Subject: Elevating legrest, left side

Dear design office,

We make wheelchairs for hospitals and care homes, for users up to 135 kg. Many residents have to keep a leg raised after surgery or with swelling. We need an elevating legrest that swings aside and lifts off: 3,000 left-hand ones a year. The right hand will follow as its own order.

It hangs on our existing front post, which is vertical, 25.4 mm outside with a 19.2 mm bore open at the top. A horizontal catch plate lies 104.5 mm below the post's top. Its hole takes a 7 mm latch nose, 36.5 mm ahead of the post's axis, and its edges are turned down as lead-ins. The latch should enter by at least 5 mm.

Carers must be able to set any angle from hanging (at most 20° forward of vertical) to within 10° of level, with one hand on the control, and it must stay there. Swinging aside by 90°, lifting off, folding the footplate up by 85 to 100° and moving the calf support away also need no tools. No control should need more than 40 N. In use, nothing should stand more than 95 mm outboard of the post's axis, because of doorways.

Our fitters set the size with ordinary keys: 460 to 540 mm from knee pivot to sole, in steps of 25 mm or less, and at least 50 mm of calf support depth.

Lowered, the footplate must take 1,000 N straight down without lasting deformation. At any angle and length it must take 300 N across the leg at the footplate together with 150 N on the calf support. Complete mass: 3 kg at most. It will see rain, disinfectant and knocks. Padding at the knee must come off for washing.

We aim for €120 complete, with tooling spread over three years. Our works saws, machines, cuts sheet and plate, bends, welds and paints. We buy in castings, forgings, extrusions, mouldings, textiles, heat treatment and standard hardware.

Regards,
Purchasing

**Design reasoning**

**What one leg does to one post**

1. **Two load cases size the frame.** The footplate's middle lies 80 mm inboard of the leg tube, and 549 mm from the knee at full length.
   - Across the leg, the knee moment is 300 N × 0.549 m + 150 N × 0.153 m = 188 N·m.
   - With the leg lowered, 1,000 N acts 233 mm ahead of the post and 80 mm to its side: 233 and 80 N·m.

2. **A pin in the post's top and a saddle lower down share the tipping.** A pin alone, 26 mm deep in the bore, would need a couple of at least 233/0.026 = 9 kN. With a saddle 76.5 mm below the pin's middle, the force falls to 3.0 kN. The 19 mm pin has 0.2 mm of play, and its collar carries the weight. The saddle is a half-round cradle, so it turns about the post as the legrest swings.

3. **The upright is 25 × 8 mm tube in 6061-T6.** Just below the pivot arm it bends under the saddle's force, 95 mm away: 289 N·m fore and aft and 100 N·m sideways, together 306 N·m. That gives 306,000/1,508 mm³ = 203 MPa, against a yield of 240. The 3 mm wall that suits the pivot arm would reach 299 MPa here. The thick wall also leaves metal to bore for the latch.

4. **The latch runs inside the upright's foot.** A 12 mm stainless plunger has a 7 mm nose standing out 6.5 mm. With 0.5 mm between foot and catch plate, 6 mm engages. A peg through a slot lifts it 8 mm, which draws the nose in. The spring rate is about 0.87 N/mm; compressed 17 to 25 mm, it asks 15 to 22 N.

**Holding the leg at any angle**

5. **A lockable gas spring is the third side of a triangle.** A friction lock at the knee, 16 mm in radius with two faces at a coefficient of 0.2, would need 188/(0.016 × 0.4) = 29 kN of clamping. A rack and pawl holds only in steps, and the carer must take the leg's weight to free it. The gas spring locks anywhere and helps with lifting.
   - Its upper pivot is 30 mm behind and 68 mm below the knee. Its lower pivot is 41 mm behind the leg tube's axis. From 259 mm, a stroke of 83 mm turns the leg 70°, from 15° to 85° off vertical.
   - Its arm about the knee is shortest when lowered, 48 mm. There it carries 188/0.048 = 3.9 kN, so I choose a unit rigid to 6.5 kN.

6. **The release lever reaches outboard.** It presses the valve pin 7 mm from its pivot, and the hand acts about 85 mm away, so even 100 N at the pin takes only 8 N. The grip's centre is 70 mm outboard: about 25 mm clear of the latch peg sideways, and 82 mm overall.

7. **The knee is a 12 mm ground pin in two PTFE-lined bushes.** The leg tube's side is only 4.1 mm thick at the ribs, so a welded insert gives each bush an 11 mm seat.

**Fitting different legs**

8. **The shin telescopes, and a screw in shear sets it.** A 25 × 3 mm extension slides in the 32 mm leg tube, whose six holes at 20 mm pitch give 449 to 549 mm. The offset foot twists it with 300 × 0.0805 = 24 N·m. A friction clamp at 12.5 mm radius would need nearly 10 kN at a coefficient of 0.2; an M8 screw carries 1.9 kN in shear. At full length 90 mm of tube still overlaps.

9. **The calf arm closes on the leg tube under load.** It pivots in front of the tube and passes its inboard side, so the calf presses it onto its stop. A folding bracket has five holes at 14 mm pitch: 56 mm of depth. The pad rocks 30° each way. Disc springs in both hinges hold them where they are put.

10. **The footplate hangs on a fore-and-aft M8 bolt.** It is 154 × 139 mm, in glass-filled nylon, ribbed, with 3 mm walls. A cradle in its edge bears on the extension's lower end, where a bonded plug backs the tube wall. Disc springs hold it folded. Beside the hinge, two horns on the plate land on the hinge block's lip and end the fold at 95°, whatever the length; without them the plate would go on to 102°, or about 105° at full length, past your limit of 100°. A webbing loop stops the heel.

11. **The knee cover zips and straps on** over a slit foam padding, so both come off for washing.

**Making 3,000 a year**

Over three years, every €9,000 of tooling adds €1 to each legrest. That rules out castings and forgings for the brackets and favours profiles sawn to length.

- Extruded, sawn, drilled or milled: leg tube, saddle, both clevises, knee yoke, depth bracket, hinge block. Each needs one constant section.
- Stock tube and rod, sawn, drilled or milled: upright, pivot arm, extension, heel post. Arm and extension share one tube size.
- Laser-cut plate, then drilled: calf arm and lugs.
- Turned: pins, plugs, plunger, peg, bushes, axle. The release head is milled from bar.
- Bent: the lever, with one radius throughout. Coiled: the latch spring.
- Cut and sewn: cover and heel loop. The padding is cut from a foam profile.
- Moulded: footplate and pad mount, with draft, and the rubber grip. Their shapes repay a mould. The pad's foam is moulded over a plywood board.
- Welded frames: TIG, then solution treatment and ageing back to T6, since welding softens the alloy. Ream the knee afterwards, then powder coat with bores masked.

**Bought:** gas spring, knee bushes, disc and wave springs, screws, locknuts, washers, dowels, zip and elastics.

**Putting it together**

1. Weld hanger, leg and extension; heat treat, ream and coat.
2. Fit arm plug and swing pin, then latch spring, plunger and peg.
3. Press in the knee bushes.
4. Bond nut and plug into the extension, bolt on the footplate, stitch on the heel loop.
5. Slide the extension in and fit its screw.
6. Bolt on the calf arm, then fit the padding, which would block its bolt. Add bracket and pad.
7. Pin the lever into the head, screw in the gas spring, bolt it to the leg.
8. Join leg and hanger with knee pin and head bolt. Fit the cover.

**Check against the brief**

- Post and catch: met; 0.2 mm of play, 6 mm engaged where you ask for 5.
- Angle: range met; 15° from vertical (limit 20°) to 5° from level (limit 10°), locking anywhere. Lowering with one hand is missed when empty, as the legrest must be pushed down against the gas, and to be tested under a user's leg, whose weight may not bring it fully down. Raising the heaviest users' legs one-handed is missed too: near level the gas gives 200 N × 0.068 m = 14 N·m, while a lower leg and foot of about 8 kg, centred some 0.25 m from the knee, need 20 N·m even without the legrest's own weight. A weaker gas spring would help less with lifting and a stronger one would be harder to push down, so may the carer push or lift with the other hand?
- Swing of 90°: missed on chairs with a high seat rail. With the leg lowered, the grip may meet the rail after 50 to 60°; the legrest then has to be lifted off. The grip must move ahead of the post, where it clears the rail for the full 90°; finger room and lever force have to be worked out again.
- Lifting off and moving the calf support away: met, by hand; the pin lifts 26 mm out of the bore, and the calf arm swings through 206°.
- Footplate fold: met; 95° at every length, within your 85 to 100°.
- Control forces: 22 N at the latch and under 10 N at the lever by calculation; friction to be tested. The lever is light enough to be pressed by accident. That could let a raised leg drop, so staying at the set angle is missed until the lever has a catch that the same hand must free first; its place and the thumb's reach have to be worked out.
- Outboard reach: met, 82 mm of the 95 allowed.
- Leg length and calf depth: met; 449 to 549 mm in 20 mm steps covers 460 to 540 in steps of at most 25, and 56 mm exceeds 50.
- 1,000 N lowered: to be tested. The upright has a margin of only 1.2, and the moulded plate needs proof.
- 300 N with 150 N: to be tested. Raised, the upright reaches about 190 MPa; lowered, the leg tube's wall at the clevis is estimated at 190 MPa. This is an occasional load, not a fatigue rating, and depends on the heat treatment.
- Mass: estimated at 2.7 kg, to be weighed.
- Washing: met; the cover unzips and the slit padding peels off. Rain, disinfectant and knocks: to be tested.
- €120: not costed. Sawn profiles, shared tube and standard hardware serve it, but parts, labour, heat treatment and tooling over 9,000 legrests have to be added up before release.

The lever's catch and the moved grip aren't in the model that follows. Both hold up its release: the catch for safety, the grip because your swing of 90° is missed without it.

design.py (build123d, millimetres) builds the pieces and their assembly, and ends with product, the parts list, where each made piece names the folder of its shop programs. Its other words: bodies: what moves as one, the first standing still; joins: how the copies of a body hold; joints: a tree, each at 0 in the pose drawn; stops: copies that meet at the end of a range; loops: pins that close a linkage; followers: pushed along until they touch; springs: their two ends; order: each copy with the way it comes from, and how far; show: about six seconds of the product at work; stands: false if it is held, hung or bolted down; mounted: what a wall, door or bench holds; slings: cloth or cord fast to two bodies; part_of: the larger machine; in_place: wound, tied or threaded where it sits; carries: the load of its use; yearly: how many are made in a year; spec: the ratings, loads, sizes and flows of such a product; turn: leaves its place by turning. Part 1 of 2:

FILE: design.py
"""Left swing-away elevating legrest. In each piece x points forward, y outboard and z up its tube."""
from math import acos, asin, atan2, cos, degrees, radians, sin, tan, tau

from build123d import *


# Hanger, from the foot of the upright
tube_d, tube_wall, upright_l = 25, 3, 210
upright_wall = 8  # it carries the whole tipping moment
arm_z, arm_l, arm_start = 122, 50, 4
plug_d, plug_l, plug_head = tube_d - 2 * tube_wall - 0.4, 28, 2  # the shank that takes the pin's screw
chair_x, chair_d = 36.5, 25.4  # the chair's front tube, 1 inch with a 19.2 bore
pin_d, pin_l, collar_d, collar_l, pin_z = 19, 26, 22, 11.5, 78
pin_hole, pin_sink_d, pin_sink = 8.5, 13.5, 9  # for an ISO 4762 M8 head
saddle_z, saddle_l, saddle_d, saddle_wall, saddle_neck, saddle_tip = 2, 25, 26, 4, 18, 3
saddle_void, saddle_bead = [(-21, -7), (-15, -3), (-15, 3), (-21, 7)], (-10, 8, 3.5)  # a bead: x, y, radius
upper_x, upper_z = 28, 126
upper = dict(tube=tube_d, pin=upper_x, tip=8, floor=15.5, gap=15.8, ear=4, length=20, hole=6.2, corner=4, bead=(8, 9, 5))
knee_x, knee_z, knee_d, knee_play, knee_thread = 58, 194, 12, 0.05, 15
yoke_l, yoke_gap, yoke_ear, yoke_tip, yoke_floor, yoke_corner = 32, 36.4, 5, 11, 36, 10
knee_bush = dict(inside=knee_d, outside=14, length=12, flange_d=20, flange_t=1)  # ISO 3547 flanged bush

# Latch
peg_z, peg_angle, peg_d, peg_l, peg_round, peg_gap, latch_travel = 50, 40, 16, 28, 3, 14.5, 8
stem_d, stem_seat, slot_w, peg_hole, peg_sink_d, peg_sink = 8, 4.4, 8.2, 5.3, 9, 7  # for an ISO 4762 M5 screw
nose_d, nose_l = 7, 6.5
plunger_d, plunger_l = 12, 60
latch_bore, latch_depth = 12.2, 92
spring_d, spring_wire, spring_coils, spring_free = 11, 1, 10, 49
spring_l = latch_depth - plunger_l

# Leg tube, from its lower end
leg_d, leg_l, leg_knee, rib_w, rib_y = 32, 379, 368, 10, 17
leg_bore = 25.8  # the wall carries the strut's thrust on the lower clevis
insert_d, insert_head = leg_bore - 0.3, leg_d - 1
lower_x, lower_z = 41, 51
lower = dict(tube=leg_d, pin=lower_x, tip=9, floor=19.5, gap=11, ear=4, length=20, hole=8.2, corner=2, bead=(14, 8, 4))
clamp_z, index_pitch, index_holes, index_d = 175, 20, 6, 8.2  # length settings on the outboard side
reach = index_pitch * (index_holes - 1)
lowest, lift = 15, 70  # degrees from the upright

# Release head, lever and gas spring, from the upper bolt
head_w, head_t, head_front, head_back, head_l, head_bevel, bevel_l = 20, 15, 12, 6, 45, 2, 18
lever_d, lever_r, lever_slot, lever_x, lever_z, lever_pin = 8, 12, 8.5, 7, -23, 4
lever_throw, lever_play, tail_room, slot_r = 3.6, 0.3, 2, 3  # the slot below and above the lever
lever_ream, pin_length, rod_z, rod_nut = lever_pin - 0.03, 16, -33, 5
grip_y = 70  # outboard, so that the hand on it passes the latch peg with room for fingers
lever_path = [(head_front, 0, lever_z), (-19, 0, lever_z), (-19, 48, lever_z), (-27, grip_y, 12), (-85, grip_y, -23)]
grip_l, grip_root, grip_ball, grip_depth = 63, 13, 24, 40
rod_d, valve_d, valve_l, valve_travel, piston_z, piston_l = 10, 4, 20, 2.5, -170, 10
strut_d, strut_bore, strut_neck, eye_d, eye_t = 22, 19, 16, 18, 10

# Calf support
calf_x, calf_z, boss_d, hinge_hole, lug_hole, lug_l, lug_foot = 23.5, 215, 13, 6.2, 6.4, 8, 11
calf_w, calf_t, crank_x, elbow_x, elbow_y, knuckle = 20, 8, 30, 73, 38, 8
# In each friction hinge, disc springs push a bush through one side of the fork, so the fork has room and needn't flex
calf_bush = dict(inside=6.1, outside=8.9, length=8.5, flange_d=12, flange_t=1)
bush_hole, friction_t, fork_room, upper_lug_l, calf_stack = 9, 0.8, 1.2, 5, 3
fork_gap = friction_t + calf_w + calf_bush["flange_t"] + fork_room
bracket_w, bracket_t, bracket_l, bracket_y, ear_l, corner_d, washer_t = 32, 7, 94, 4, 16, 3, 1.6
depth_first, depth_pitch, depth_holes, depth_hole, sink_d = 27, 14, 5, 6.6, 13.5
foot_w, foot_t, rail_h = 22, 6, 2.5  # the axle's square foot is keyed between two rails on the bracket
axle_d, axle_l, axle_thread, neck_d, neck_l, wave_gap = 12, 101, 16, 8, 4, 2.6
rock_end, stop_d, stop_l, stop_reach, stop_rib = 30, 5, 20, 15, 20  # the pin that limits the pad's tilt
mount_l, mount_wall, lobe_d, lobe_h, lobe_x, lobe_y, lobe_floor = 88, 3, 15, 14, 31, (24, 74), 4
channel = axle_d + 0.3
pad_l, pad_w, pad_t, pad_y, pad_corner, pad_edge, pad_rim, pad_draft = 232, 132, 35, 5, 34, 12, 5, 8
board_l, board_w, board_t, board_corner, board_pilot = 204, 118, 12, 28, 2.8

# Footplate, from its hinge
ext_d, ext_wall, ext_bottom, ext_top, bung_l, bung_head = 25, 3, -103, 190, 26, 2
hinge_y, hinge_z = -26, -61
block_l, block_w, block_top, block_edge, block_wall, lip_w, lip_t = 26, 41, 8, 7.5, 4, 51, 6
plate_rear, plate_toe, plate_in, plate_out, plate_corner = -81, 73, -124, 15, 10
tread_z, plate_h, plate_wall, draft = -20, 19, 3, 1
side_y, side_base, side_top, side_z, notch_z = -15, 142, 80, 10, 2
block_bore, lip_y, cheek_t, cheek_r, plate_hole, plate_bush_hole, plate_stack = ext_d + 0.4, -14, 5.5, 11, 8.2, 11, 2.1
plate_bush = dict(inside=8.1, outside=10.8, length=9, flange_d=15, flange_t=1)
cheek_gap = block_w + 2 * washer_t
flip_end, horn_z = 95, 16  # horns on the cheeks land on the hinge block's lip and end the fold
web_x, web_y, web_t = (-50, -25, -8, 0, 8, 25, 50), (-13, -50, -88), 2.2
stop_web_x, stop_web_t, stop_web_y = (-8, 0, 8), 3.6, 2  # thicker behind the stop, and tied across to the cheeks
treads, tread_pitch, tread_w, tread_h, tread_l = 24, 5.2, 2.4, 0.8, 92
post_x, post_y, post_d, post_l, loop_washer = -68, -111, 10, 50, 1.2
post_socket, post_boss_d, post_boss_h, post_thread = 12, 15, 15, 16  # the post stands in a socket
strap_w, strap_t, strap_run, strap_r, strap_turn, tube_lap, post_lap = 50, 1.5, 80, 10, 2.5, 45, 12
strap_lap_gap = strap_t + 0.1
strap_eye = 28  # sewn with room to turn on the extension

cloth_t, sleeve_start, sleeve_end, cover_start = 1.5, 226, 356, 351
seam_x, zip_angle, cover_front, cover_angle = 32, 2, 25, 7  # the sleeve's panels meet in front and part for the zip; the cover is open below
sleeve_rows = [*[(z, -18, 32, 20, 0.8) for z in (204, 213, 222)], (234, -24, 37, 23, 0.6), (248, -28, 39, 26, 0.1), (268, -30, 40, 26.5, 0),
               (295, -30, 36, 26.5, 0), (322, -29, 31, 26.5, 0), (345, -29, 27, 26.5, 0),
               *[(z, -31, 22, 26.5, 0) for z in (364, 376, 388)]]  # z, rear, front, half width, gathers
padding_x, padding_depth, padding_w, padding_z, padding_l, padding_slit = 3, 62, 51, 255, 45, 3  # the zip draws the sleeve tight over it
zip_w, zip_t, elastic_w, elastic_t, cuff_z, cuff_w = 12, 1, 8, 1.2, 164, 12
cover_line = [(25, 340), (25, 356), (22, 375), (17, 389), (6, 400), (-12, 408), (-31, 413), (-51, 413), (-66, 405),
              (-75, 394), (-77, 381), (-70, 369), (-55, 364), (-41, 358), (-30, 344), (-10, 331), (12, 329)]
hem_at, hem_r, hem_y, hem_arc, hem_lean, pleats = (-18, 367), 20, 37, 220, 5, 20
cover_rows = [(-14, 1, 0, 0), (-6, 1, 0, 0), (2, 1, 0, 0), (14, 0.98, 0, 0), (25, 0.83, 0, 0.2), (31, 0.5, 0, 0.7), (33, 0.15, 0, 0.7), (hem_y, 0, 1, 0.4),
              (hem_y, 0, 6, 0.4), (33, 0, 9, 0), (33, 0, 13, 0), (33, 0, 17, 0)]  # y, share of the way from hem to outline, mm inside the hem, pleats
cuff_rows = [*[(z, 12.6, 0.4) for z in (158, 162, 166)], (169, 16, 0.8), (173, 18.5, 0.8), (178, 20, 0.6), (183, 21, 0.5),
             *[(z, 20, 0) for z in (188, 192, 196)]]  # z on the upright, radius, gathers

lean, slope, height = 15.3, 68.6, 111.2
swing, fold, rock, flip = 159, 14, 24, 37

ON = (Align.CENTER, Align.CENTER, Align.MIN)
OUTBOARD, INBOARD, DOWN = Rot(-90, 0, 0), Rot(90, 0, 0), Rot(180, 0, 0)


def bore(d, at, along, depth):
    """Cuts a round hole from a point."""
    with Locations(Plane(at, z_dir=along)):
        Cylinder(d / 2, depth, align=ON, mode=Mode.SUBTRACT)


def cross_hole(d, x=0, z=0):
    """Cuts a hole right through, along y."""
    bore(d, (x, -50, z), (0, 1, 0), 100)


def turned(outline):
    """A body of revolution about z through (radius, z)."""
    with BuildPart() as part:
        with BuildSketch(Plane.XZ):
            Polygon(*outline, align=None)
        revolve(axis=Axis.Z)
    return part.part


def tube(d, wall, start, end):
    return turned([(d / 2 - wall, start), (d / 2, start), (d / 2, end), (d / 2 - wall, end)])


def bush_outline(inside, outside, length, flange_d, flange_t):
    return [(inside / 2, length), (outside / 2, length), (outside / 2, flange_t), (flange_d / 2, flange_t), (flange_d / 2, 0), (inside / 2, 0)]


def bung_outline(d, head_d):
    return [(0, -bung_l), (d / 2 - 0.5, -bung_l), (d / 2, 0.5 - bung_l), (d / 2, 0), (head_d / 2, 0), (head_d / 2, bung_head), (0, bung_head)]


def beads(x, y, r):
    with Locations((x, -y), (x, y)):
        Circle(r)


drill_slope = tan(radians(31))
drill_depth = latch_depth - (latch_bore - spring_d) / 2 * drill_slope  # the spring seats in the drill's cone


def make_upright():
    with BuildPart() as upright:
        add(tube(tube_d, upright_wall, 0, upright_l))
        add(turned([(0, 0), (latch_bore / 2, 0), (latch_bore / 2, drill_depth), (0, drill_depth + latch_bore / 2 * drill_slope)]), mode=Mode.SUBTRACT)
        with BuildSketch(Plane.YZ):
            with Locations((0, peg_z + latch_travel / 2)):
                SlotOverall(stem_d + latch_travel, slot_w, rotation=90)
        extrude(amount=tube_d, mode=Mode.SUBTRACT)
    return upright.part


def make_pivot_arm():
    with BuildPart() as arm:
        add(tube(tube_d, tube_wall, arm_start, arm_l), rotation=(0, -90, 0))
        Cylinder(tube_d / 2, tube_d * 2, mode=Mode.SUBTRACT)
        bore(pin_hole, (-chair_x, 0, 0), (0, 0, -1), tube_d)
    return arm.part


plug_outline = [(0, -plug_l), (plug_d / 2 - 0.5, -plug_l), (plug_d / 2, 0.5 - plug_l), (plug_d / 2, 0),
                (12, 0), (12, plug_head - 0.8), (11.2, plug_head), (0, plug_head)]


def make_arm_plug():
    with BuildPart() as plug:
        add(turned(plug_outline))
        bore(8, (-tube_d, 0, chair_x - arm_l), (1, 0, 0), 2 * tube_d)
    return plug.part


pin_outline = [(0, 0), (pin_d / 2 - 1, 0), (pin_d / 2, 1), (pin_d / 2, pin_l), (collar_d / 2 - 0.5, pin_l),
               (collar_d / 2, pin_l + 0.5), (collar_d / 2, pin_l + collar_l), (0, pin_l + collar_l)]


def make_swing_pin():
    with BuildPart() as pin:
        add(turned(pin_outline))
        bore(pin_hole, (0, 0, 0), (0, 0, 1), arm_z)
        bore(pin_sink_d, (0, 0, 0), (0, 0, 1), pin_sink)
        bore(tube_d, (-tube_d, 0, arm_z - pin_z), (1, 0, 0), 2 * tube_d)
    return pin.part


def saddle_section():
    with BuildSketch() as section:
        with Locations((-chair_x, 0)):
            Circle(saddle_d / 2 + saddle_wall)
        with Locations((-chair_x / 2, 0)):
            Rectangle(chair_x, saddle_neck)
        fillet([v for v in section.vertices() if -chair_x < v.X < -1], 8)
        with Locations((chair_d / 2 - chair_x, 0)):
            SlotOverall(2 * saddle_d, saddle_d, align=(Align.MAX, Align.CENTER), mode=Mode.SUBTRACT)
        split(bisect_by=Plane.YZ.offset(-chair_x - saddle_tip))
        with BuildSketch(mode=Mode.SUBTRACT) as void:
            Polygon(*saddle_void, align=None)
            fillet(void.vertices(), 1)
        beads(*saddle_bead)
        Circle(tube_d / 2, mode=Mode.SUBTRACT)
        fillet(section.vertices().group_by(Axis.X)[0], 1)
    return section.sketch


def make_saddle():
    with BuildPart() as saddle:
        extrude(saddle_section(), saddle_l)
    return saddle.part


def clevis_section(tube, pin, tip, floor, gap, ear, bead, **_):
    with BuildSketch() as section:
        Rectangle(pin + tip, gap + 2 * ear, align=(Align.MIN, Align.CENTER))
        with Locations((floor, 0)):
            Rectangle(pin + tip, gap, align=(Align.MIN, Align.CENTER), mode=Mode.SUBTRACT)
        fillet([v for v in section.vertices() if abs(v.X - floor) < 0.01], 0.5)
        beads(*bead)
        Circle(tube / 2, mode=Mode.SUBTRACT)
    return section.sketch


def forked(section, length, pin, hole, corner):
    """A length of forked profile with rounded ears and a bolt hole."""
    with BuildPart() as part:
        extrude(section, length / 2, both=True)
        fillet(part.edges().filter_by(Axis.Y).group_by(Axis.X)[-1], corner)
        cross_hole(hole, x=pin)
    return part.part


def make_upper_clevis():
    return forked(clevis_section(**upper), upper["length"], upper_x, upper["hole"], upper["corner"])


def make_lower_clevis():
    return forked(clevis_section(**lower), lower["length"], lower_x, lower["hole"], lower["corner"])


def yoke_section():
    out, end = yoke_gap / 2 + yoke_ear, knee_x + yoke_tip
    with BuildSketch() as section:
        Polygon((0, 0), (end, 0), (end, out), (yoke_floor - 2, out), (0, 9), align=None)
        Polygon((17, 0), (yoke_floor - 5, 0), (yoke_floor - 5, out - 6), (17, 10), align=None, mode=Mode.SUBTRACT)
        mirror(about=Plane.XZ)
        with Locations((yoke_floor, 0)):
            Rectangle(end, yoke_gap, align=(Align.MIN, Align.CENTER), mode=Mode.SUBTRACT)
        fillet([v for v in section.vertices() if 1 < v.X < knee_x], 2)
        Circle(tube_d / 2, mode=Mode.SUBTRACT)
    return section.sketch


def make_knee_yoke():
    return forked(yoke_section(), yoke_l, knee_x, knee_d, yoke_corner)


knee_y = yoke_gap / 2 + yoke_ear


def make_knee_pin():
    with BuildPart() as pin:
        Cylinder((knee_d - knee_play) / 2, 2 * knee_y)
        chamfer(pin.edges().filter_by(GeomType.CIRCLE), 0.5)
        for side in (-1, 1):
            bore(6, (0, 0, side * knee_y), (0, 0, -side), knee_thread)
            bore(5, (0, 0, side * knee_y), (0, 0, -side), knee_thread + 3)
    return pin.part


plunger_outline = [(0, -nose_l), (nose_d / 2 - 1, -nose_l), (nose_d / 2, 1 - nose_l), (nose_d / 2, 0), (plunger_d / 2 - 0.5, 0),
                   (plunger_d / 2, 0.5), (plunger_d / 2, plunger_l), (0, plunger_l)]


def make_latch_plunger():
    with BuildPart() as plunger:
        add(turned(plunger_outline))
        bore(5, (-plunger_d, 0, peg_z), (1, 0, 0), 2 * plunger_d)
        bore(slot_w, (stem_seat, 0, peg_z), (1, 0, 0), plunger_d)
    return plunger.part


def make_latch_spring():
    return tube(spring_d, spring_wire, 0, spring_l)


peg_tip = peg_gap + peg_l
peg_outline = [(0, stem_seat), (stem_d / 2, stem_seat), (stem_d / 2, peg_gap), (peg_d / 2 - 0.5, peg_gap), (peg_d / 2, peg_gap + 0.5), (peg_d / 2, peg_tip), (0, peg_tip)]


def make_latch_peg():
    with BuildPart() as peg:
        add(turned(peg_outline))
        fillet(peg.edges().sort_by(Axis.Z)[-1], peg_round)
        with Locations((0, 0, peg_tip)):
            CounterBoreHole(peg_hole / 2, peg_sink_d / 2, peg_sink)
    return peg.part


def leg_section():
    with BuildSketch() as section:
        Circle(leg_d / 2)
        RectangleRounded(rib_w, 2 * rib_y, 0.5)
        Circle(leg_bore / 2, mode=Mode.SUBTRACT)
    return section.sketch


index_z = [clamp_z - i * index_pitch for i in range(index_holes)]


def make_leg_tube():
    with BuildPart() as leg:
        extrude(leg_section(), leg_l)
        cross_hole(knee_bush["outside"], z=leg_knee)
        for z in index_z:
            bore(index_d, (0, 0, z), (0, 1, 0), leg_d)
    return leg.part


def make_knee_insert():  # it caps the leg tube, and the two are reamed as one for the bushes
    with BuildPart() as insert:
        add(turned(bung_outline(insert_d, insert_head)))
        cross_hole(knee_bush["outside"], z=leg_knee - leg_l)
    return insert.part


head_slots = [(head_w, lever_throw, lever_play), (head_front - lever_x + 1, 0, tail_room)]  # for the lever, and for its tail


def make_release_head():
    with BuildPart() as head:
        with Locations((head_front - head_w / 2, 0, -head_l)):
            Box(head_w, head_t, head_l + head_back, align=ON)
        for depth, below, above in head_slots:
            with BuildSketch(Plane.YZ.offset(head_front)):
                with Locations((0, lever_z + (above - below) / 2)):
                    RectangleRounded(lever_slot, lever_d + below + above, slot_r)
            extrude(amount=-depth, mode=Mode.SUBTRACT)
        with BuildSketch(Plane.YZ.offset(head_front - head_w)):
            with Locations((0, -head_l)), GridLocations(head_t + 2, 0, 2, 1):
                SlotCenterToCenter(2 * bevel_l, 2 * (head_bevel + 1), rotation=90)
        extrude(amount=head_bevel + 0.5, taper=45, mode=Mode.SUBTRACT)
        cross_hole(upper["hole"])
        cross_hole(lever_ream, x=lever_x, z=lever_z)
        bore(rod_d, (0, 0, -head_l), (0, 0, 1), head_l + lever_z)  # M10 x 1, as on release heads of lockable gas springs
    return head.part


def make_release_lever():
    with BuildPart() as lever:
        with BuildLine() as path:
            FilletPolyline(*lever_path, radius=lever_r)
        with BuildSketch(Plane(lever_path[0], z_dir=(-1, 0, 0))):
            Circle(lever_d / 2)
        sweep(path=path.line)
        cross_hole(lever_pin + 0.1, x=lever_x, z=lever_z)
    return lever.part


grip_widest = grip_l - grip_ball / 2


def make_lever_grip():
    with BuildPart() as grip:
        with BuildSketch(Plane.XZ):
            with BuildLine():
                Polyline((0, grip_l), (0, 0), (grip_root / 2, 0), (grip_ball / 2, grip_widest))
                CenterArc((0, grip_widest), grip_ball / 2, 0, 90)
            make_face()
        revolve(axis=Axis.Z)
        bore(lever_d - 0.4, (0, 0, 0), (0, 0, 1), grip_depth)
    return grip.part


def lug_section():
    with BuildSketch() as section:
        Circle(boss_d / 2)
        Rectangle(calf_x / 2, lug_foot, align=(Align.MAX, Align.CENTER))
        with Locations((-calf_x, 0)):
            Circle(leg_d / 2, mode=Mode.SUBTRACT)
    return section.sketch


def drilled_lug(length, hole):
    with BuildPart() as part:
        extrude(lug_section(), length)
        Hole(hole / 2)
    return part.part


def make_calf_lug():
    return drilled_lug(lug_l, lug_hole)


def make_upper_lug():
    return drilled_lug(upper_lug_l, bush_hole)


def make_calf_bush():
    return turned(bush_outline(**calf_bush))


bracket_back = bracket_y + bracket_t
depth_x = [-depth_first - i * depth_pitch for i in range(depth_holes)]


def calf_arm_section():
    """The band wraps the leg tube and bears on its rib, and is cranked to keep the bracket off the saddle; the knuckle's two flats stop the bracket."""
    outer = rib_y + calf_t
    centre = boss_d / 2 - outer
    face = [(centre, -rib_y), (-crank_x, -rib_y), (knuckle - elbow_x, bracket_back - elbow_y), (-knuckle - elbow_x, bracket_back - elbow_y)]
    with BuildSketch() as section:
        with Locations((centre, 0)):
            Circle(outer)
            Circle(rib_y, mode=Mode.SUBTRACT)
            Rectangle(outer, outer, align=(Align.MIN, Align.MAX), mode=Mode.INTERSECT)
        Polygon(*face, *[(x, y - calf_t) for x, y in reversed(face)], align=None)
        Circle(boss_d / 2)
        with Locations((-elbow_x, -elbow_y)):
            Circle(knuckle)
            Rectangle(2 * knuckle, knuckle, align=(Align.CENTER, Align.MIN))
            with Locations((-bracket_y, 0)):
                Rectangle(knuckle + bracket_y, knuckle + 3, align=(Align.MIN, Align.MAX))
    return section.sketch


def make_calf_arm():
    with BuildPart() as arm:
        extrude(calf_arm_section(), calf_w / 2, both=True)
        with Locations((0, 0), (-elbow_x, -elbow_y)):
            Hole(hinge_hole / 2)
    return arm.part


def bracket_section():
    with BuildSketch() as section:
        with Locations((-knuckle, 0)):
            Rectangle(knuckle + bracket_back, bracket_w, align=(Align.MIN, Align.CENTER))
            Rectangle(knuckle + bracket_y, fork_gap, align=(Align.MIN, Align.CENTER), mode=Mode.SUBTRACT)
    return section.sketch


def make_depth_bracket():
    with BuildPart() as bracket:
        extrude(Plane.YZ.offset(-bracket_l) * bracket_section(), bracket_l + knuckle)
        Box(2 * knuckle, 4 * knuckle, fork_gap, mode=Mode.SUBTRACT)
        for side in (-1, 1):
            cross_hole(corner_d, x=-knuckle, z=side * (fork_gap - corner_d) / 2)
        with Locations((-ear_l, bracket_y - rail_h)):
            Box(bracket_l, 2 * knuckle, bracket_w, align=(Align.MAX, Align.MAX, Align.CENTER), mode=Mode.SUBTRACT)
        fillet(bracket.edges().filter_by(Axis.Z).group_by(Axis.X)[-1], knuckle)
        with Locations((0, 0, bracket_w / 2)):
            CounterSinkHole(hinge_hole / 2, sink_d / 2, counter_sink_angle=90)
        bore(bush_hole, (0, 0, 0), (0, 0, -1), bracket_w)
        with Locations(*[Pos(x, bracket_back) * OUTBOARD for x in depth_x]):
            CounterSinkHole(depth_hole / 2, sink_d / 2, counter_sink_angle=90)
    return bracket.part


mount_z = foot_t + wave_gap
neck_z = mount_z + mount_l  # the shoulder that keeps the pad on
stop_y = sum(lobe_y) / 2

def make_pad_axle():
    with BuildPart() as axle:
        Box(foot_w, foot_w, foot_t, align=ON)
        Cylinder(axle_d / 2, axle_l, align=ON)
        fillet(axle.edges().filter_by(GeomType.CIRCLE).sort_by(Axis.Z)[0], 0.4)
        chamfer(axle.edges().sort_by(Axis.Z)[-1], 0.5)
        bore(6, (0, 0, 0), (0, 0, 1), axle_thread)
        bore(5, (0, 0, 0), (0, 0, 1), axle_thread + 5)
        add(tube(axle_d, (axle_d - neck_d) / 2, neck_z - neck_l, neck_z), mode=Mode.SUBTRACT)
        bore(stop_d - 0.03, (-axle_d, 0, mount_z + stop_y), (1, 0, 0), 2 * axle_d)
    return axle.part


# Pad, board and mount lie on z = 0, the back of the pad; y runs along the axle
lobes = [(side * lobe_x, y) for side in (-1, 1) for y in lobe_y]


def arch(width, length):
    """A drafted half-round ridge round the axle."""
    flare = width / 2 + channel / 2 * tan(radians(draft))
    with BuildPart() as ridge:
        with BuildSketch(Plane.XZ):
            with BuildLine():
                Polyline((-width / 2, -channel / 2), (-flare, 0), (flare, 0), (width / 2, -channel / 2))
                CenterArc((0, -channel / 2), width / 2, 180, 180)
            make_face()
        extrude(amount=-length)
    return ridge.part

def stop_window():
    """The stop pin swings in it, and meets its two flared ends."""
    flare, root = tan(radians(rock_end)), stop_d / 2 / cos(radians(rock_end))
    with BuildPart() as window:
        with BuildSketch(Plane.XZ.offset(-stop_y)):
            with Locations((0, -channel / 2)):
                Polygon((root, 0), (-root, 0), (-root - stop_rib * flare, -stop_rib), (root + stop_rib * flare, -stop_rib), align=None)
        extrude(amount=stop_d / 2 + 1, both=True)
    return window.part


def make_pad_mount():
    with BuildPart() as rib:
        with BuildSketch():
            with Locations((0, stop_y)):
                Rectangle(2 * lobe_x, mount_wall + 1)
        extrude(amount=-stop_rib, taper=draft)
        chamfer(rib.edges().filter_by(Axis.Y).group_by(Axis.Z)[0], stop_rib - mount_wall - 1)
    with BuildPart() as mount:
        with BuildSketch():
            with Locations((0, stop_y)):
                Rectangle(2 * lobe_x, lobe_y[1] - lobe_y[0])
        extrude(amount=-mount_wall)
        with BuildSketch():
            with Locations(*lobes):
                Circle(lobe_d / 2)
        extrude(amount=-lobe_h, taper=draft)
        with BuildSketch():
            with Locations(*[(0, y) for y in lobe_y]):
                Rectangle(2 * lobe_x, mount_wall)
        extrude(amount=1 - lobe_h, taper=draft)
        add(arch(channel + 2 * mount_wall, mount_l))
        add(rib)
        add(stop_window(), mode=Mode.SUBTRACT)
        with BuildSketch():
            Rectangle(pad_l, mount_l, align=(Align.CENTER, Align.MIN))
        extrude(amount=-2 * lobe_h, taper=draft * 0.6, mode=Mode.INTERSECT)
        add(arch(channel, mount_l - mount_wall), mode=Mode.SUBTRACT)
        add(arch(neck_d + 0.6, mount_l), mode=Mode.SUBTRACT)
        with Locations(*lobes):
            add(turned([(0, 0), (2.2, 0), (2.2, 1.8 - lobe_floor), (4, -lobe_floor), (4.3, -lobe_floor), (4.6, -lobe_h), (0, -lobe_h)]), mode=Mode.SUBTRACT)
    return mount.part


def board_section():
    with BuildSketch() as section:
        with Locations((0, pad_y + pad_w / 2)):
            RectangleRounded(board_l, board_w, board_corner)
    return section.sketch


def make_pad_board():
    with BuildPart() as board:
        extrude(board_section(), board_t)
        with Locations(*lobes):
            Cylinder(board_pilot / 2, board_t - 3, align=ON, mode=Mode.SUBTRACT)
    return board.part


def make_calf_pad():
    with BuildPart() as pad:
        with BuildSketch():
            with Locations((0, pad_y + pad_w / 2)):
                RectangleRounded(pad_l, pad_w, pad_corner)
        extrude(amount=pad_t, taper=pad_draft)
        fillet(pad.edges().group_by(Axis.Z)[-1], pad_edge)
        fillet(pad.edges().group_by(Axis.Z)[0], pad_rim)
        extrude(board_section(), board_t, mode=Mode.SUBTRACT)
    return pad.part


def make_extension():
    with BuildPart() as extension:
        add(tube(ext_d, ext_wall, ext_bottom, ext_top))
        bore(index_d, (0, 0, clamp_z), (0, 1, 0), ext_d)
    return extension.part


bung_d = ext_d - 2 * ext_wall - 0.4
ext_bung = bung_outline(bung_d, ext_d - 1)


def make_tube_plug():  # it backs the tube's wall where the footplate bears on it
    return turned(ext_bung)


def make_clamp_nut():  # bonded with a screw in it, to line up the holes
    with BuildPart() as nut:
        add(turned(ext_bung))
        cross_hole(8, z=clamp_z - ext_top)
    return nut.part


def block_section():
    with BuildSketch() as section:
        Circle(ext_d / 2 + block_wall)
        with Locations((0, lip_y)):
            Rectangle(lip_w, lip_t, align=(Align.CENTER, Align.MIN))
            Rectangle(block_w, lip_y - hinge_y + block_edge, align=(Align.CENTER, Align.MAX))
        fillet([v for v in section.vertices() if v.Y < 0], 1)
        Circle(block_bore / 2, mode=Mode.SUBTRACT)
    return section.sketch


def make_hinge_block():
    with BuildPart() as block:
        extrude(Pos(0, 0, block_top - block_l) * block_section(), block_l)
        bore(plate_hole, (-lip_w, hinge_y, 0), (1, 0, 0), 2 * lip_w)
    return block.part


plate_z = tread_z - plate_h


def plate_plan(inset):
    with BuildSketch(Plane.XY.offset(plate_z)) as plan:
        with Locations(((plate_rear + plate_toe) / 2, (plate_in + plate_out) / 2)):
            RectangleRounded(plate_toe - plate_rear - 2 * inset, plate_out - plate_in - 2 * inset, plate_corner - inset)
    return plan.sketch


def cradle(inset):
    """The hollow in the plate's edge, where it bears on the extension under the foot."""
    return Pos(0, -hinge_y, plate_z) * Cone(ext_d / 2 + inset, ext_d / 2 + inset + plate_h * tan(radians(draft * 0.6)), plate_h, align=ON)


def footplate_moulding():
    with BuildPart() as hollow:
        extrude(plate_plan(plate_wall), plate_h - plate_wall, taper=draft)
        add(cradle(plate_wall), mode=Mode.SUBTRACT)
        webs = [((x, 0), (web_t, 300)) for x in web_x] + [((0, y), (300, web_t)) for y in web_y]
        webs += [((x, 0), (stop_web_t, 2 * plate_out)) for x in stop_web_x] + [((0, stop_web_y), (cheek_gap + cheek_t, stop_web_t))]
        for at, size in webs:
            with BuildSketch(Plane.XY.offset(tread_z - plate_wall)):
                with Locations(at):
                    Rectangle(*size)
            extrude(amount=-plate_h, taper=draft * 0.6, mode=Mode.SUBTRACT)
        with BuildSketch(Plane.XY.offset(tread_z - plate_wall)):
            with Locations((post_x, post_y)):
                Circle(post_boss_d / 2)
                Rectangle(2 * (web_x[0] - post_x), web_t)
                Rectangle(web_t, 2 * (web_y[-1] - post_y))
        extrude(amount=plate_wall - post_boss_h, taper=draft * 0.6, mode=Mode.SUBTRACT)
        fillet(hollow.edges().group_by(Axis.Z)[-1], 0.8)
    with BuildPart() as side:
        with BuildSketch(Plane.XY.offset(tread_z)):
            with Locations((0, side_y + plate_wall / 2)):
                Rectangle(side_base, plate_wall + 0.5)
        extrude(amount=side_z - tread_z, taper=draft * 0.6)
        with BuildSketch(Plane.XZ):
            Polygon((-side_base / 2, tread_z), (side_base / 2, tread_z), (side_top / 2, side_z), (-side_top / 2, side_z), align=None)
        extrude(amount=-2 * side_y, mode=Mode.INTERSECT)
        with BuildSketch(Plane.XZ):
            with Locations((0, notch_z)):
                Trapezoid(cheek_gap, side_z, 90 + 2 * draft, align=(Align.CENTER, Align.MIN))
        extrude(amount=-2 * side_y, mode=Mode.SUBTRACT)
    past = radians(flip_end - 90)
    horn_face = [(-block_top / cos(past) - z * tan(past), z) for z in (0, horn_z)]  # lies flat on the lip when folded
    with BuildPart() as cheeks:
        with BuildSketch(Plane.YZ):
            Circle(cheek_r)
            Polygon((cheek_r, 0), (side_y + plate_wall / 2, 0), (side_y + plate_wall / 2, tread_z), (cheek_r + 0.5, tread_z), align=None)
            Polygon(*horn_face, (side_y + plate_wall / 2, horn_z), (side_y + plate_wall / 2, 0), align=None)
        extrude(amount=side_top, both=True)
        with BuildSketch(Plane.XY.offset(tread_z)):
            with GridLocations(cheek_gap + cheek_t, 0, 2, 1):
                Rectangle(cheek_t + 0.36, side_top)
        extrude(amount=side_top, taper=draft * 0.6, mode=Mode.INTERSECT)
    with BuildPart() as plate:
        extrude(plate_plan(0), plate_h, taper=draft)
        fillet(plate.edges().group_by(Axis.Z)[-1], 1.5)
        add(cradle(0), mode=Mode.SUBTRACT)
        add(hollow, mode=Mode.SUBTRACT)
        add(side)
        add(cheeks)
        with BuildSketch(Plane.XY.offset(tread_z)):
            with Locations((0, (plate_in + side_y) / 2)), GridLocations(tread_pitch, 0, treads, 1):
                Rectangle(tread_w, tread_l)
        extrude(amount=tread_h, taper=20)
        with BuildSketch(Plane.XY.offset(tread_z)):
            with Locations((post_x, post_y)):
                Circle(post_d / 2 + 0.18)
        extrude(amount=-post_socket, taper=draft * 0.6, mode=Mode.SUBTRACT)
        bore(5.5, (post_x, post_y, tread_z), (0, 0, -1), post_boss_h)
    return plate.part


def make_footplate():
    with BuildPart() as plate:
        add(footplate_moulding())
        bore(plate_hole, (0, 0, 0), (1, 0, 0), side_top)
        bore(plate_bush_hole, (0, 0, 0), (-1, 0, 0), side_top)
    return plate.part


def make_plate_bush():
    return turned(bush_outline(**plate_bush))


def make_heel_post():
    with BuildPart() as post:
        with Locations((0, 0, -post_socket)):
            Cylinder(post_d / 2, post_socket + post_l, align=ON)
        for z, inward in ((-post_socket, 1), (post_l, -1)):
            bore(5, (0, 0, z), (0, 0, inward), post_thread)
            bore(4.2, (0, 0, z), (0, 0, inward), post_thread + 3)
    return post.part


# The heel loop is one straight length of webbing. With the plate tipped up it lies in two slanting bends, which are mirror images.
flip_in_leg = Pos(0, hinge_y, hinge_z) * Rot(-flip, 0, 0)
strap_middle = Pos(0, 0, -strap_w / 2 - 1)
post_middle = (strap_middle.inverse() * flip_in_leg * Pos(post_x, post_y, tread_z + strap_w / 2)).position
crease_y = post_middle.Y + post_middle.Z / tan(radians(flip))
post_image = Vector(post_x, crease_y + post_middle.Z / sin(radians(flip)))
tube_wrap, eye_wrap, post_wrap = (ext_d + strap_t) / 2, (strap_eye + strap_t) / 2, (post_d + strap_t) / 2
strap_heading = Rot(0, 0, degrees(atan2(-post_image.Y, -post_image.X) - asin((tube_wrap - post_wrap) / post_image.length)))
STRAP = strap_middle * strap_heading  # its run from the extension is along -x
post_back = -(strap_heading.inverse() * Pos(post_image)).position.X
strap_mirror = Plane(strap_heading.inverse() * Pos(0, crease_y) * Rot(90 - flip / 2, 0, 0))
strap_slant = atan2(strap_mirror.z_dir.Z, 1 + strap_mirror.z_dir.X)
strap_bend = acos((-strap_mirror.z_dir.X - sin(strap_slant) ** 2) / cos(strap_slant) ** 2)
bend_plane = Plane((-strap_run, -tube_wrap - strap_r, 0), x_dir=(0, 1, 0), z_dir=(-sin(strap_slant), 0, cos(strap_slant)))
strap_helix = bend_plane * Helix(tau * strap_r * tan(strap_slant), strap_bend * strap_r * tan(strap_slant), strap_r)


def strap_half(back, r, lap):
    """From the middle of the loop: a flat, the bend, a run to the tube, three quarters round it, and a lap to stitch."""
    with BuildPart() as half:
        with BuildSketch(bend_plane * Plane.XZ.location):
            with Locations((strap_r, 0)):
                Rectangle(strap_t, strap_w / cos(strap_slant))
        sweep(path=strap_helix, is_frenet=True)
        for t, way in ((0, (1, 0, 0)), (1, strap_mirror.z_dir)):
            extrude(half.faces().filter_by(GeomType.PLANE).sort_by_distance(strap_helix @ t)[0], 2 * strap_w, dir=way)
        split(bisect_by=strap_mirror, keep=Keep.BOTTOM)
        split(bisect_by=Plane.YZ.offset(-back), keep=Keep.BOTTOM)
        with BuildSketch(Plane((-back, r - tube_wrap, 0))):
            with BuildLine():
                CenterArc((0, 0), r, -90, 270)
                FilletPolyline((-r, 0), (-r, strap_lap_gap - r), (-r - strap_turn - lap, strap_lap_gap - r), radius=strap_turn)
            trace(line_width=strap_t)
        extrude(amount=strap_w / 2, both=True)
    return half.part


def make_heel_loop():
    with BuildPart() as loop:
        add(strap_half(post_back, post_wrap, post_lap))
        mirror(about=strap_mirror, mode=Mode.REPLACE)
        add(strap_half(0, eye_wrap, tube_lap))
    return loop.part


def gathered(x, z, depth, width, gathers):
    """Points round an oval with a rippled edge."""
    turns = [k * tau / 70 for k in range(-17, 53)]
    return [Vector(x + (depth + gathers * cos(14 * t)) * cos(t), (width + gathers * cos(14 * t)) * sin(t), z) for t in turns]


def skinned(rings, inset):
    """The solid that lies so far under a smooth surface drawn along rings of points."""
    for _ in range(2):
        rings = [[p + (q - p) * t for p, q in zip(a, b)] for a, b in zip(rings, rings[1:]) for t in (0.25, 0.75)]
    wires = []
    for below, ring, above in zip(rings[:1] + rings, rings, rings[1:] + rings[-1:]):
        normals = [(b - a).cross(up - down).normalized() for a, b, down, up in zip(ring[-1:] + ring, ring[1:] + ring[:1], below, above)]
        points = [p - n * inset for p, n in zip(ring, normals)]
        wires.append(Wire([Edge.make_spline(points, periodic=True, parameters=list(range(len(ring) + 1)))]))
    return Solid.make_loft(wires)


def sleeve_form(inset):
    return skinned([gathered((rear + front) / 2, z, (front - rear) / 2, half, gathers) for z, rear, front, half, gathers in sleeve_rows], inset)


def panel(form, corner, height):
    """The cloth on the outboard half of a form, from a corner upward."""
    with BuildPart() as cloth:
        add(form(0))
        with Locations(corner):
            Box(300, 100, height, align=(Align.CENTER, Align.MIN, Align.MIN), mode=Mode.INTERSECT)
        add(form(cloth_t), mode=Mode.SUBTRACT)
    return cloth.part


def make_outer_sleeve():
    return panel(sleeve_form, Pos(seam_x, 0, sleeve_start) * Rot(0, 0, -zip_angle), sleeve_end - sleeve_start)


def make_inner_sleeve():
    return mirror(make_outer_sleeve(), Plane.XZ)


def padding_section():
    """A foam profile that fills the sleeve's bulge, open under the zip so that it peels off."""
    with BuildSketch() as section:
        with Locations((padding_x, 0)):
            Ellipse(padding_depth / 2, padding_w / 2)
        Circle(leg_d / 2 - 0.5, mode=Mode.SUBTRACT)
        Rectangle(padding_depth, padding_slit, align=(Align.MAX, Align.CENTER), mode=Mode.SUBTRACT)
    return section.sketch


def make_padding():
    with BuildPart() as padding:
        extrude(padding_section(), padding_l)
    return padding.part


knee_in_leg = Pos(0, 0, leg_knee) * Rot(0, lowest, 0)
hanger_in_leg = knee_in_leg * Pos(-knee_x, 0, -knee_z)


def cuff_form(inset):
    return skinned([gathered(0, z, r, r, gathers) for z, r, gathers in cuff_rows], inset)


def cover_form(inset):
    """A pillow with pleats that run into a raised hem, and a gathered cuff round the upright."""
    hem = Vector(hem_at[0], 0, hem_at[1])
    outline = Edge.make_spline([Vector(x, 0, z) - hem for x, z in reversed(cover_line)], periodic=True)
    spokes = [outline @ (k / 120) for k in range(120)]
    rings = [[hem + s.normalized() * (hem_r - inside + share * (s.length - hem_r))
              + Vector(0, y + ripple * cos(pleats * atan2(s.Z, s.X)) * (s.Z > -0.3 * s.length and s.X > -0.9 * s.length), 0) for s in spokes]
             for y, share, inside, ripple in cover_rows]
    with BuildPart() as form:
        add(skinned(rings, inset))
        add(hanger_in_leg * cuff_form(inset))
    return form.part


def make_outer_cover():
    return panel(cover_form, Pos(cover_front, 0, cover_start) * Rot(0, cover_angle, 0), 100)


def make_inner_cover():
    return mirror(make_outer_cover(), Plane.XZ)


# Bought parts
def screw(d, length, head):
    """ISO 4762 cap, ISO 7380 button or ISO 10642 countersunk socket screw."""
    r, key = d / 2, {5: 3, 6: 4, 8: 5}[d] + (head == "cap")
    top = {"cap": [(r, 0), (0.75 * d + 0.5, 0), (0.75 * d + 0.5, 0.9 * d), (0.7 * d + 0.2, d), (0, d)],
           "button": [(r, 0), (0.875 * d, 0), (0.875 * d, 0.1 * d), (0.78 * d, 0.24 * d), (0.6 * d, 0.42 * d), (0.38 * d, 0.55 * d), (0, 0.55 * d)],
           "sunk": [(r, -0.62 * d), (1.12 * d, 0), (0, 0)]}[head]
    with BuildPart() as part:
        add(turned([(0, -length), (r - 0.6, -length), (r, 0.6 - length), *top]))
        with BuildSketch(Plane.XY.offset(top[-1][1])):
            RegularPolygon(key / 2, 6, major_radius=False)
        extrude(amount=-0.42 * d, mode=Mode.SUBTRACT)
    return part.part


def locknut(d):
    """ISO 7040."""
    flats, body, height = {5: (8, 4.7, 6.2), 6: (10, 5.2, 7), 8: (13, 6.8, 9.2)}[d]
    with BuildPart() as nut:
        with BuildSketch():
            RegularPolygon(flats / 2, 6, major_radius=False)
        extrude(amount=body)
        with Locations((0, 0, body)):
            Cone(0.47 * flats, 0.4 * flats, height - body, align=ON)
        Hole(d / 2)
    return nut.part


def make_rod_nut():
    """ISO 4035. It locks the rod where the lever's free play has been set."""
    with BuildPart() as nut:
        with BuildSketch():
            RegularPolygon(16 / 2, 6, major_radius=False)
        extrude(amount=rod_nut)
        Hole(rod_d / 2)
    return nut.part


def washer(inside, outside, thickness):
    return tube(outside, (outside - inside) / 2, 0, thickness)


def dowel(d, length):
    return turned([(0, 0), (0.4 * d, 0), (d / 2, d / 10), (d / 2, length - d / 10), (0.4 * d, length), (0, length)])


def make_wood_screw():
    return turned([(0, -12), (0.15, -12), (2, -7.2), (2, -2), (4, 0), (0, 0)])


def disc_springs(inside, outside, thickness, height):
    """Discs face to face, their inner rims outward."""
    return turned([(inside / 2, 0), (outside / 2, height / 2 - thickness), (outside / 2, height / 2 + thickness), (inside / 2, height)])


def elastic_band(form, z, width, side, gap):
    """Elastic sewn round the gathered end of a form; it is open on one side."""
    with BuildPart() as band:
        add(form(-elastic_t))
        with Locations((0, 0, z)):
            Box(200, 200, width, align=ON, mode=Mode.INTERSECT)
        add(form(0), mode=Mode.SUBTRACT)
        with Locations((side * 50, 0, z)):
            Box(100, gap, 4 * width, mode=Mode.SUBTRACT)
    return band.part


def make_knee_elastic():
    """The ruched hem that arches over each side of the knee."""
    r = hem_r - elastic_w / 2
    with BuildPart() as hem:
        with BuildSketch():
            SlotArc(CenterArc((0, 0), r, -hem_arc / 2, hem_arc, mode=Mode.PRIVATE), elastic_w)
        extrude(amount=elastic_t)
        with Locations((0, 0, elastic_t)), PolarLocations(r, pleats, -hem_arc / 2, hem_arc, endpoint=True):
            Cylinder(0.8 * elastic_t, elastic_w + 1, rotation=(0, 90, 0))
    return hem.part


def make_zip():
    form = sleeve_form(0.4)
    ridge = [form.find_intersection_points(Axis((-50, 0, z), (1, 0, 0)))[0][0] for z in range(sleeve_start, sleeve_end + 1, 10)]
    with BuildPart() as part:
        with BuildSketch(Plane.XZ):
            with BuildLine():
                under = Spline([(p.X, p.Z) for p in ridge])
                over = Spline([(p.X - zip_t, p.Z) for p in ridge])
                Line(under @ 0, over @ 0)
                Line(under @ 1, over @ 1)
            make_face()
        extrude(amount=zip_w / 2, both=True)
        seam = Plane.XZ * over
        with Locations(*[Plane(seam @ (k / 50), (0, 1, 0), seam % (k / 50)) for k in range(7, 46)]):
            Box(6, 1.8, 1.6)
        with Locations(Plane(seam @ 0.95, (0, 1, 0), seam % 0.95) * Pos(0, 0.5)):  # the box where it parts
            Box(7, 2.4, 8)
        with Locations(Plane(seam @ 0.06, (0, 1, 0), seam % 0.06) * Pos(0, 1.6)):  # slider and pull
            Box(8, 4, 10)
            with Locations(Pos(0, 3.5, -9) * Rot(15, 0, 0)):
                Box(6, 1.6, 20)
    return part.part


# The lockable gas spring that holds the leg up, from the lower clevis to the head, which is turned on its bolt to meet it
upper_pin = (hanger_in_leg * Pos(upper_x, 0, upper_z)).position
lower_pin = Vector(-lower_x, 0, lower_z)
strut_l = (upper_pin - lower_pin).length
raised_pin = (Pos(0, 0, leg_knee) * Rot(0, lowest + lift, 0) * Pos(upper_x - knee_x, 0, upper_z - knee_z)).position
stroke = (raised_pin - lower_pin).length - strut_l


def make_gas_cylinder():
    eye, top, r = -strut_l, -head_l - rod_nut - 2, strut_d / 2
    roof = piston_z + piston_l + stroke
    with BuildPart() as cylinder:
        add(turned([(0, eye + strut_neck), (r - 2, eye + strut_neck), (r, eye + strut_neck + 2), (r, top - 1.5), (r - 1.5, top), (rod_d / 2 + 0.05, top),
                    (rod_d / 2 + 0.05, roof), (strut_bore / 2, roof), (strut_bore / 2, piston_z), (0, piston_z)]))
        with BuildSketch(Plane.XZ):
            with Locations((0, eye)):
                Circle(eye_d / 2)
                Rectangle(eye_t, strut_neck, align=(Align.CENTER, Align.MIN))
                Circle(4.05, mode=Mode.SUBTRACT)
        extrude(amount=eye_t / 2, both=True)
    return cylinder.part


valve_top = lever_z - lever_d / 2


def make_gas_rod():
    floor, r = valve_top - valve_l - valve_travel, strut_bore / 2 - 0.05
    return turned([(0, piston_z), (r, piston_z), (r, piston_z + piston_l), (rod_d / 2, piston_z + piston_l), (rod_d / 2, rod_z),
                   (valve_d / 2 + 0.05, rod_z), (valve_d / 2 + 0.05, floor), (0, floor)])


def make_valve_pin():
    with BuildPart() as pin:
        with Locations((0, 0, valve_top - valve_l)):
            Cylinder(valve_d / 2, valve_l, align=ON)
        fillet(pin.edges().sort_by(Axis.Z)[-1], 1.8)
    return pin.part


# Where the groups lie
LEG = Pos(0, 0, height) * Rot(lean, slope, 0)
HANGER = LEG * hanger_in_leg
LATCH = HANGER * Rot(0, 0, peg_angle)
KNEE = HANGER * Pos(knee_x, 0, knee_z)
STRUT = LEG * Pos(upper_pin) * Rot(0, degrees(atan2(upper_pin.X - lower_pin.X, upper_pin.Z - lower_pin.Z)), 0)
lever_end, lever_way = Vector(lever_path[-1]), (Vector(lever_path[-1]) - lever_path[-2]).normalized()
GRIP = STRUT * Plane(lever_end - lever_way * grip_depth, z_dir=lever_way).location
CALF = LEG * Pos(calf_x, 0, calf_z)
ARM = CALF * Rot(0, 0, swing)
ELBOW = ARM * Pos(-elbow_x, -elbow_y) * Rot(0, 0, fold)

fork_z = calf_w / 2 + friction_t  # the side of each fork that the arm is pressed against
BRACKET = ELBOW * Pos(0, 0, fork_z - fork_gap / 2)
AXLE = BRACKET * Pos(depth_x[2], bracket_y) * INBOARD
PAD = BRACKET * Plane((depth_x[2], bracket_y - mount_z, 0), (0, 0, 1), (1, 0, 0)).location * Rot(0, rock, 0) * Pos(0, 0, channel / 2)
HINGE = LEG * Pos(0, hinge_y, hinge_z)
PLATE = LEG * flip_in_leg
POST = PLATE * Pos(post_x, post_y, tread_z)
PEG = LATCH * Pos(0, 0, peg_z) * Rot(0, 90, 0)
CLAMP = LEG * Pos(0, rib_y, clamp_z)
TOE, HEEL = HINGE * Rot(0, 90, 0), HINGE * Rot(0, -90, 0)
upper_y, lower_y = upper["gap"] / 2 + upper["ear"], lower["gap"] / 2 + lower["ear"]
cheek_x = cheek_gap / 2 + cheek_t

calf_stack_z, plate_stack_z = calf_w / 2 + calf_bush["length"], block_w / 2 + plate_bush["length"]

if __name__ == "__main__":
    nut6, nut8, flat6, flat8 = locknut(6), locknut(8), washer(6.4, 12, washer_t), washer(8.4, 16, washer_t)
    wood_screw, post_screw, knee_screw, knee_washer = make_wood_screw(), screw(5, 16, "button"), screw(6, 12, "button"), washer(6.4, 18, washer_t)
    bearing, bush, friction, discs = turned(bush_outline(**knee_bush)), make_calf_bush(), washer(6.4, 12, friction_t), disc_springs(6.2, 12.5, 1.4, calf_stack)
    knee_elastic = make_knee_elastic()
    assembly = Compound(children=[
        LATCH * make_upright(),  # Upright-1
        HANGER * Pos(0, 0, arm_z) * make_pivot_arm(),  # Pivot arm-1
        HANGER * Pos(-arm_l, 0, arm_z) * Rot(0, -90, 0) * make_arm_plug(),  # Arm plug-1
        HANGER * Pos(-chair_x, 0, pin_z) * make_swing_pin(),  # Swing pin-1
        HANGER * Pos(-chair_x, 0, pin_z + pin_sink) * DOWN * screw(8, 40, "cap"),  # Pin screw-1
        HANGER * Pos(0, 0, saddle_z) * make_saddle(),  # Saddle-1
        HANGER * Pos(0, 0, upper_z) * make_upper_clevis(),  # Upper clevis-1
        HANGER * Pos(0, 0, knee_z) * make_knee_yoke(),  # Knee yoke-1
        LATCH * make_latch_plunger(),  # Latch plunger-1
        LATCH * Pos(0, 0, plunger_l) * make_latch_spring(),  # Latch spring-1
        PEG * make_latch_peg(),  # Latch peg-1
        PEG * Pos(0, 0, peg_tip - peg_sink) * screw(5, 40, "cap"),  # Peg screw-1
        KNEE * OUTBOARD * make_knee_pin(),  # Knee pin-1
        *[KNEE * side * Pos(0, 0, rib_y + knee_bush["flange_t"]) * DOWN * bearing for side in (INBOARD, OUTBOARD)],  # Knee bush
        *[KNEE * side * Pos(0, 0, knee_y) * knee_washer for side in (INBOARD, OUTBOARD)],  # Knee washer
        *[KNEE * side * Pos(0, 0, knee_y + washer_t) * knee_screw for side in (INBOARD, OUTBOARD)],  # Knee bolt
        HANGER * Pos(upper_x, -upper_y, upper_z) * INBOARD * screw(6, 35, "button"),  # Head bolt-1
        HANGER * Pos(upper_x, upper_y, upper_z) * OUTBOARD * flat6,  # Head washer-1
        HANGER * Pos(upper_x, upper_y + washer_t, upper_z) * OUTBOARD * nut6,  # Locknut M6-1
        STRUT * make_release_head(),  # Release head-1
        STRUT * make_release_lever(),  # Release lever-1
        STRUT * Pos(lever_x, -pin_length / 2, lever_z) * OUTBOARD * dowel(lever_pin, pin_length),  # Lever pin-1
        GRIP * make_lever_grip(),  # Lever grip-1
        STRUT * make_gas_rod(),  # Gas rod-1
        STRUT * Pos(0, 0, -head_l - rod_nut) * make_rod_nut(),  # Rod nut-1
        STRUT * make_valve_pin(),  # Valve pin-1
        STRUT * make_gas_cylinder(),  # Gas cylinder-1
        LEG * Pos(-lower_x, -lower_y, lower_z) * INBOARD * screw(8, 30, "button"),  # Strut bolt-1
        LEG * Pos(-lower_x, lower_y, lower_z) * OUTBOARD * nut8,  # Locknut M8-1
        LEG * make_leg_tube(),  # Leg tube-1
        LEG * Pos(0, 0, leg_l) * make_knee_insert(),  # Knee insert-1
        LEG * Pos(0, 0, lower_z) * Rot(0, 0, 180) * make_lower_clevis(),  # Lower clevis-1
        CALF * Pos(0, 0, -fork_z - lug_l) * make_calf_lug(),  # Calf lug-1
        CALF * Pos(0, 0, fork_gap - fork_z) * make_upper_lug(),  # Upper lug-1
        *[side * Pos(0, 0, -fork_z) * friction for side in (CALF, ELBOW * DOWN)],  # Friction washer
        *[side * Pos(0, 0, calf_w / 2) * bush for side in (CALF, ELBOW * DOWN)],  # Calf bush
        *[side * Pos(0, 0, calf_stack_z) * discs for side in (CALF, ELBOW * DOWN)],  # Calf spring
        CALF * Pos(0, 0, calf_stack_z + calf_stack) * screw(6, 50, "button"),  # Calf bolt-1
        CALF * DOWN * Pos(0, 0, fork_z + lug_l) * nut6,  # Locknut M6-2
        ARM * make_calf_arm(),  # Calf arm-1
        BRACKET * make_depth_bracket(),  # Depth bracket-1
        BRACKET * Pos(0, 0, bracket_w / 2) * screw(6, 45, "sunk"),  # Bracket bolt-1
        ELBOW * DOWN * Pos(0, 0, calf_stack_z + calf_stack) * nut6,  # Locknut M6-3
        AXLE * make_pad_axle(),  # Pad axle-1
        AXLE * Pos(0, 0, -bracket_t) * DOWN * screw(6, 20, "sunk"),  # Axle screw-1
        AXLE * Pos(-stop_reach, 0, mount_z + stop_y) * Rot(0, 90, 0) * dowel(stop_d, stop_l),  # Stop pin-1
        AXLE * Pos(0, 0, foot_t) * washer(13, 18, wave_gap),  # Pad spring-1
        PAD * make_pad_mount(),  # Pad mount-1
        PAD * make_pad_board(),  # Pad board-1
        PAD * make_calf_pad(),  # Calf pad-1
        *[PAD * Pos(x, y, -lobe_floor) * DOWN * wood_screw for x, y in lobes],  # Pad screw
        LEG * make_extension(),  # Extension-1
        LEG * Pos(0, 0, ext_top) * make_clamp_nut(),  # Clamp nut-1
        CLAMP * OUTBOARD * flat8,  # Clamp washer-1
        CLAMP * OUTBOARD * Pos(0, 0, washer_t) * screw(8, 25, "button"),  # Clamp screw-1
        LEG * Pos(0, 0, ext_bottom) * DOWN * make_tube_plug(),  # Tube plug-1
        LEG * Pos(0, 0, hinge_z) * make_hinge_block(),  # Hinge block-1
        TOE * Pos(0, 0, block_w / 2) * flat8,  # Plate friction washer-1
        TOE * Pos(0, 0, cheek_x) * flat8,  # Plate washer-1
        TOE * Pos(0, 0, cheek_x + washer_t) * screw(8, 75, "button"),  # Plate bolt-1
        HEEL * Pos(0, 0, block_w / 2) * make_plate_bush(),  # Plate bush-1
        HEEL * Pos(0, 0, plate_stack_z) * disc_springs(8.2, 16, 0.9, plate_stack),  # Plate spring-1
        HEEL * Pos(0, 0, plate_stack_z + plate_stack) * nut8,  # Locknut M8-2
        PLATE * make_footplate(),  # Footplate-1
        POST * make_heel_post(),  # Heel post-1
        POST * Pos(0, 0, post_l) * washer(5.3, 15, loop_washer),  # Loop washer-1
        POST * DOWN * Pos(0, 0, post_boss_h) * washer(5.3, 10, 1),  # Post washer-1
        *[POST * end * post_screw for end in (Pos(0, 0, post_l + loop_washer), DOWN * Pos(0, 0, post_boss_h + 1))],  # Post screw
        LEG * STRAP * make_heel_loop(),  # Heel loop-1
        LEG * Pos(0, 0, padding_z) * make_padding(),  # Padding-1
        LEG * make_outer_sleeve(),  # Outer sleeve-1
        LEG * make_inner_sleeve(),  # Inner sleeve-1
        LEG * make_zip(),  # Zip-1
        LEG * make_outer_cover(),  # Outer cover-1
        LEG * make_inner_cover(),  # Inner cover-1
        LEG * elastic_band(sleeve_form, sleeve_start, elastic_w, -1, zip_w + 1),  # Hem elastic-1
        HANGER * elastic_band(cuff_form, cuff_z, cuff_w, 1, 1),  # Cuff elastic-1
        *[LEG * Plane((hem_at[0], side * hem_y, hem_at[1]), (sin(radians(hem_lean)), 0, cos(radians(hem_lean))), (0, side, 0)).location * knee_elastic
          for side in (-1, 1)],  # Knee elastic
    ])

ALU, BLACK, ZINC = "aluminium 6061-T6", "black paint", "zinc steel"
made = {
    **{name: (ALU, BLACK) for name in ("Upright", "Pivot arm", "Arm plug", "Saddle", "Upper clevis", "Knee yoke", "Release head", "Leg tube", "Lower clevis",
                                       "Calf lug", "Upper lug", "Knee insert", "Calf arm", "Depth bracket", "Extension", "Hinge block", "Heel post", "Tube plug")},
    "Swing pin": (ALU, "polished aluminium"), "Clamp nut": (ALU, "aluminium"),
    **{name: ("stainless steel 303", "stainless steel") for name in ("Latch plunger", "Knee pin", "Calf bush", "Plate bush")},
    "Latch spring": ("stainless steel 304", "stainless steel"),
    "Latch peg": ("free-cutting steel 11SMnPb30", BLACK), "Pad axle": ("free-cutting steel 11SMnPb30", ZINC),
    "Release lever": ("structural steel S355", BLACK), "Lever grip": ("rubber EPDM", "black rubber"),
    "Pad mount": ("PA6-GF30", "black plastic"), "Footplate": ("PA6-GF30", "black plastic"),
    "Pad board": ("plywood", BLACK), "Calf pad": ("foam", "#2c2c2e plastic"),
    "Padding": ("foam", "black rubber"),
    **{name: ("fabric", "black fabric") for name in ("Heel loop", "Outer sleeve", "Inner sleeve", "Outer cover", "Inner cover")},
}
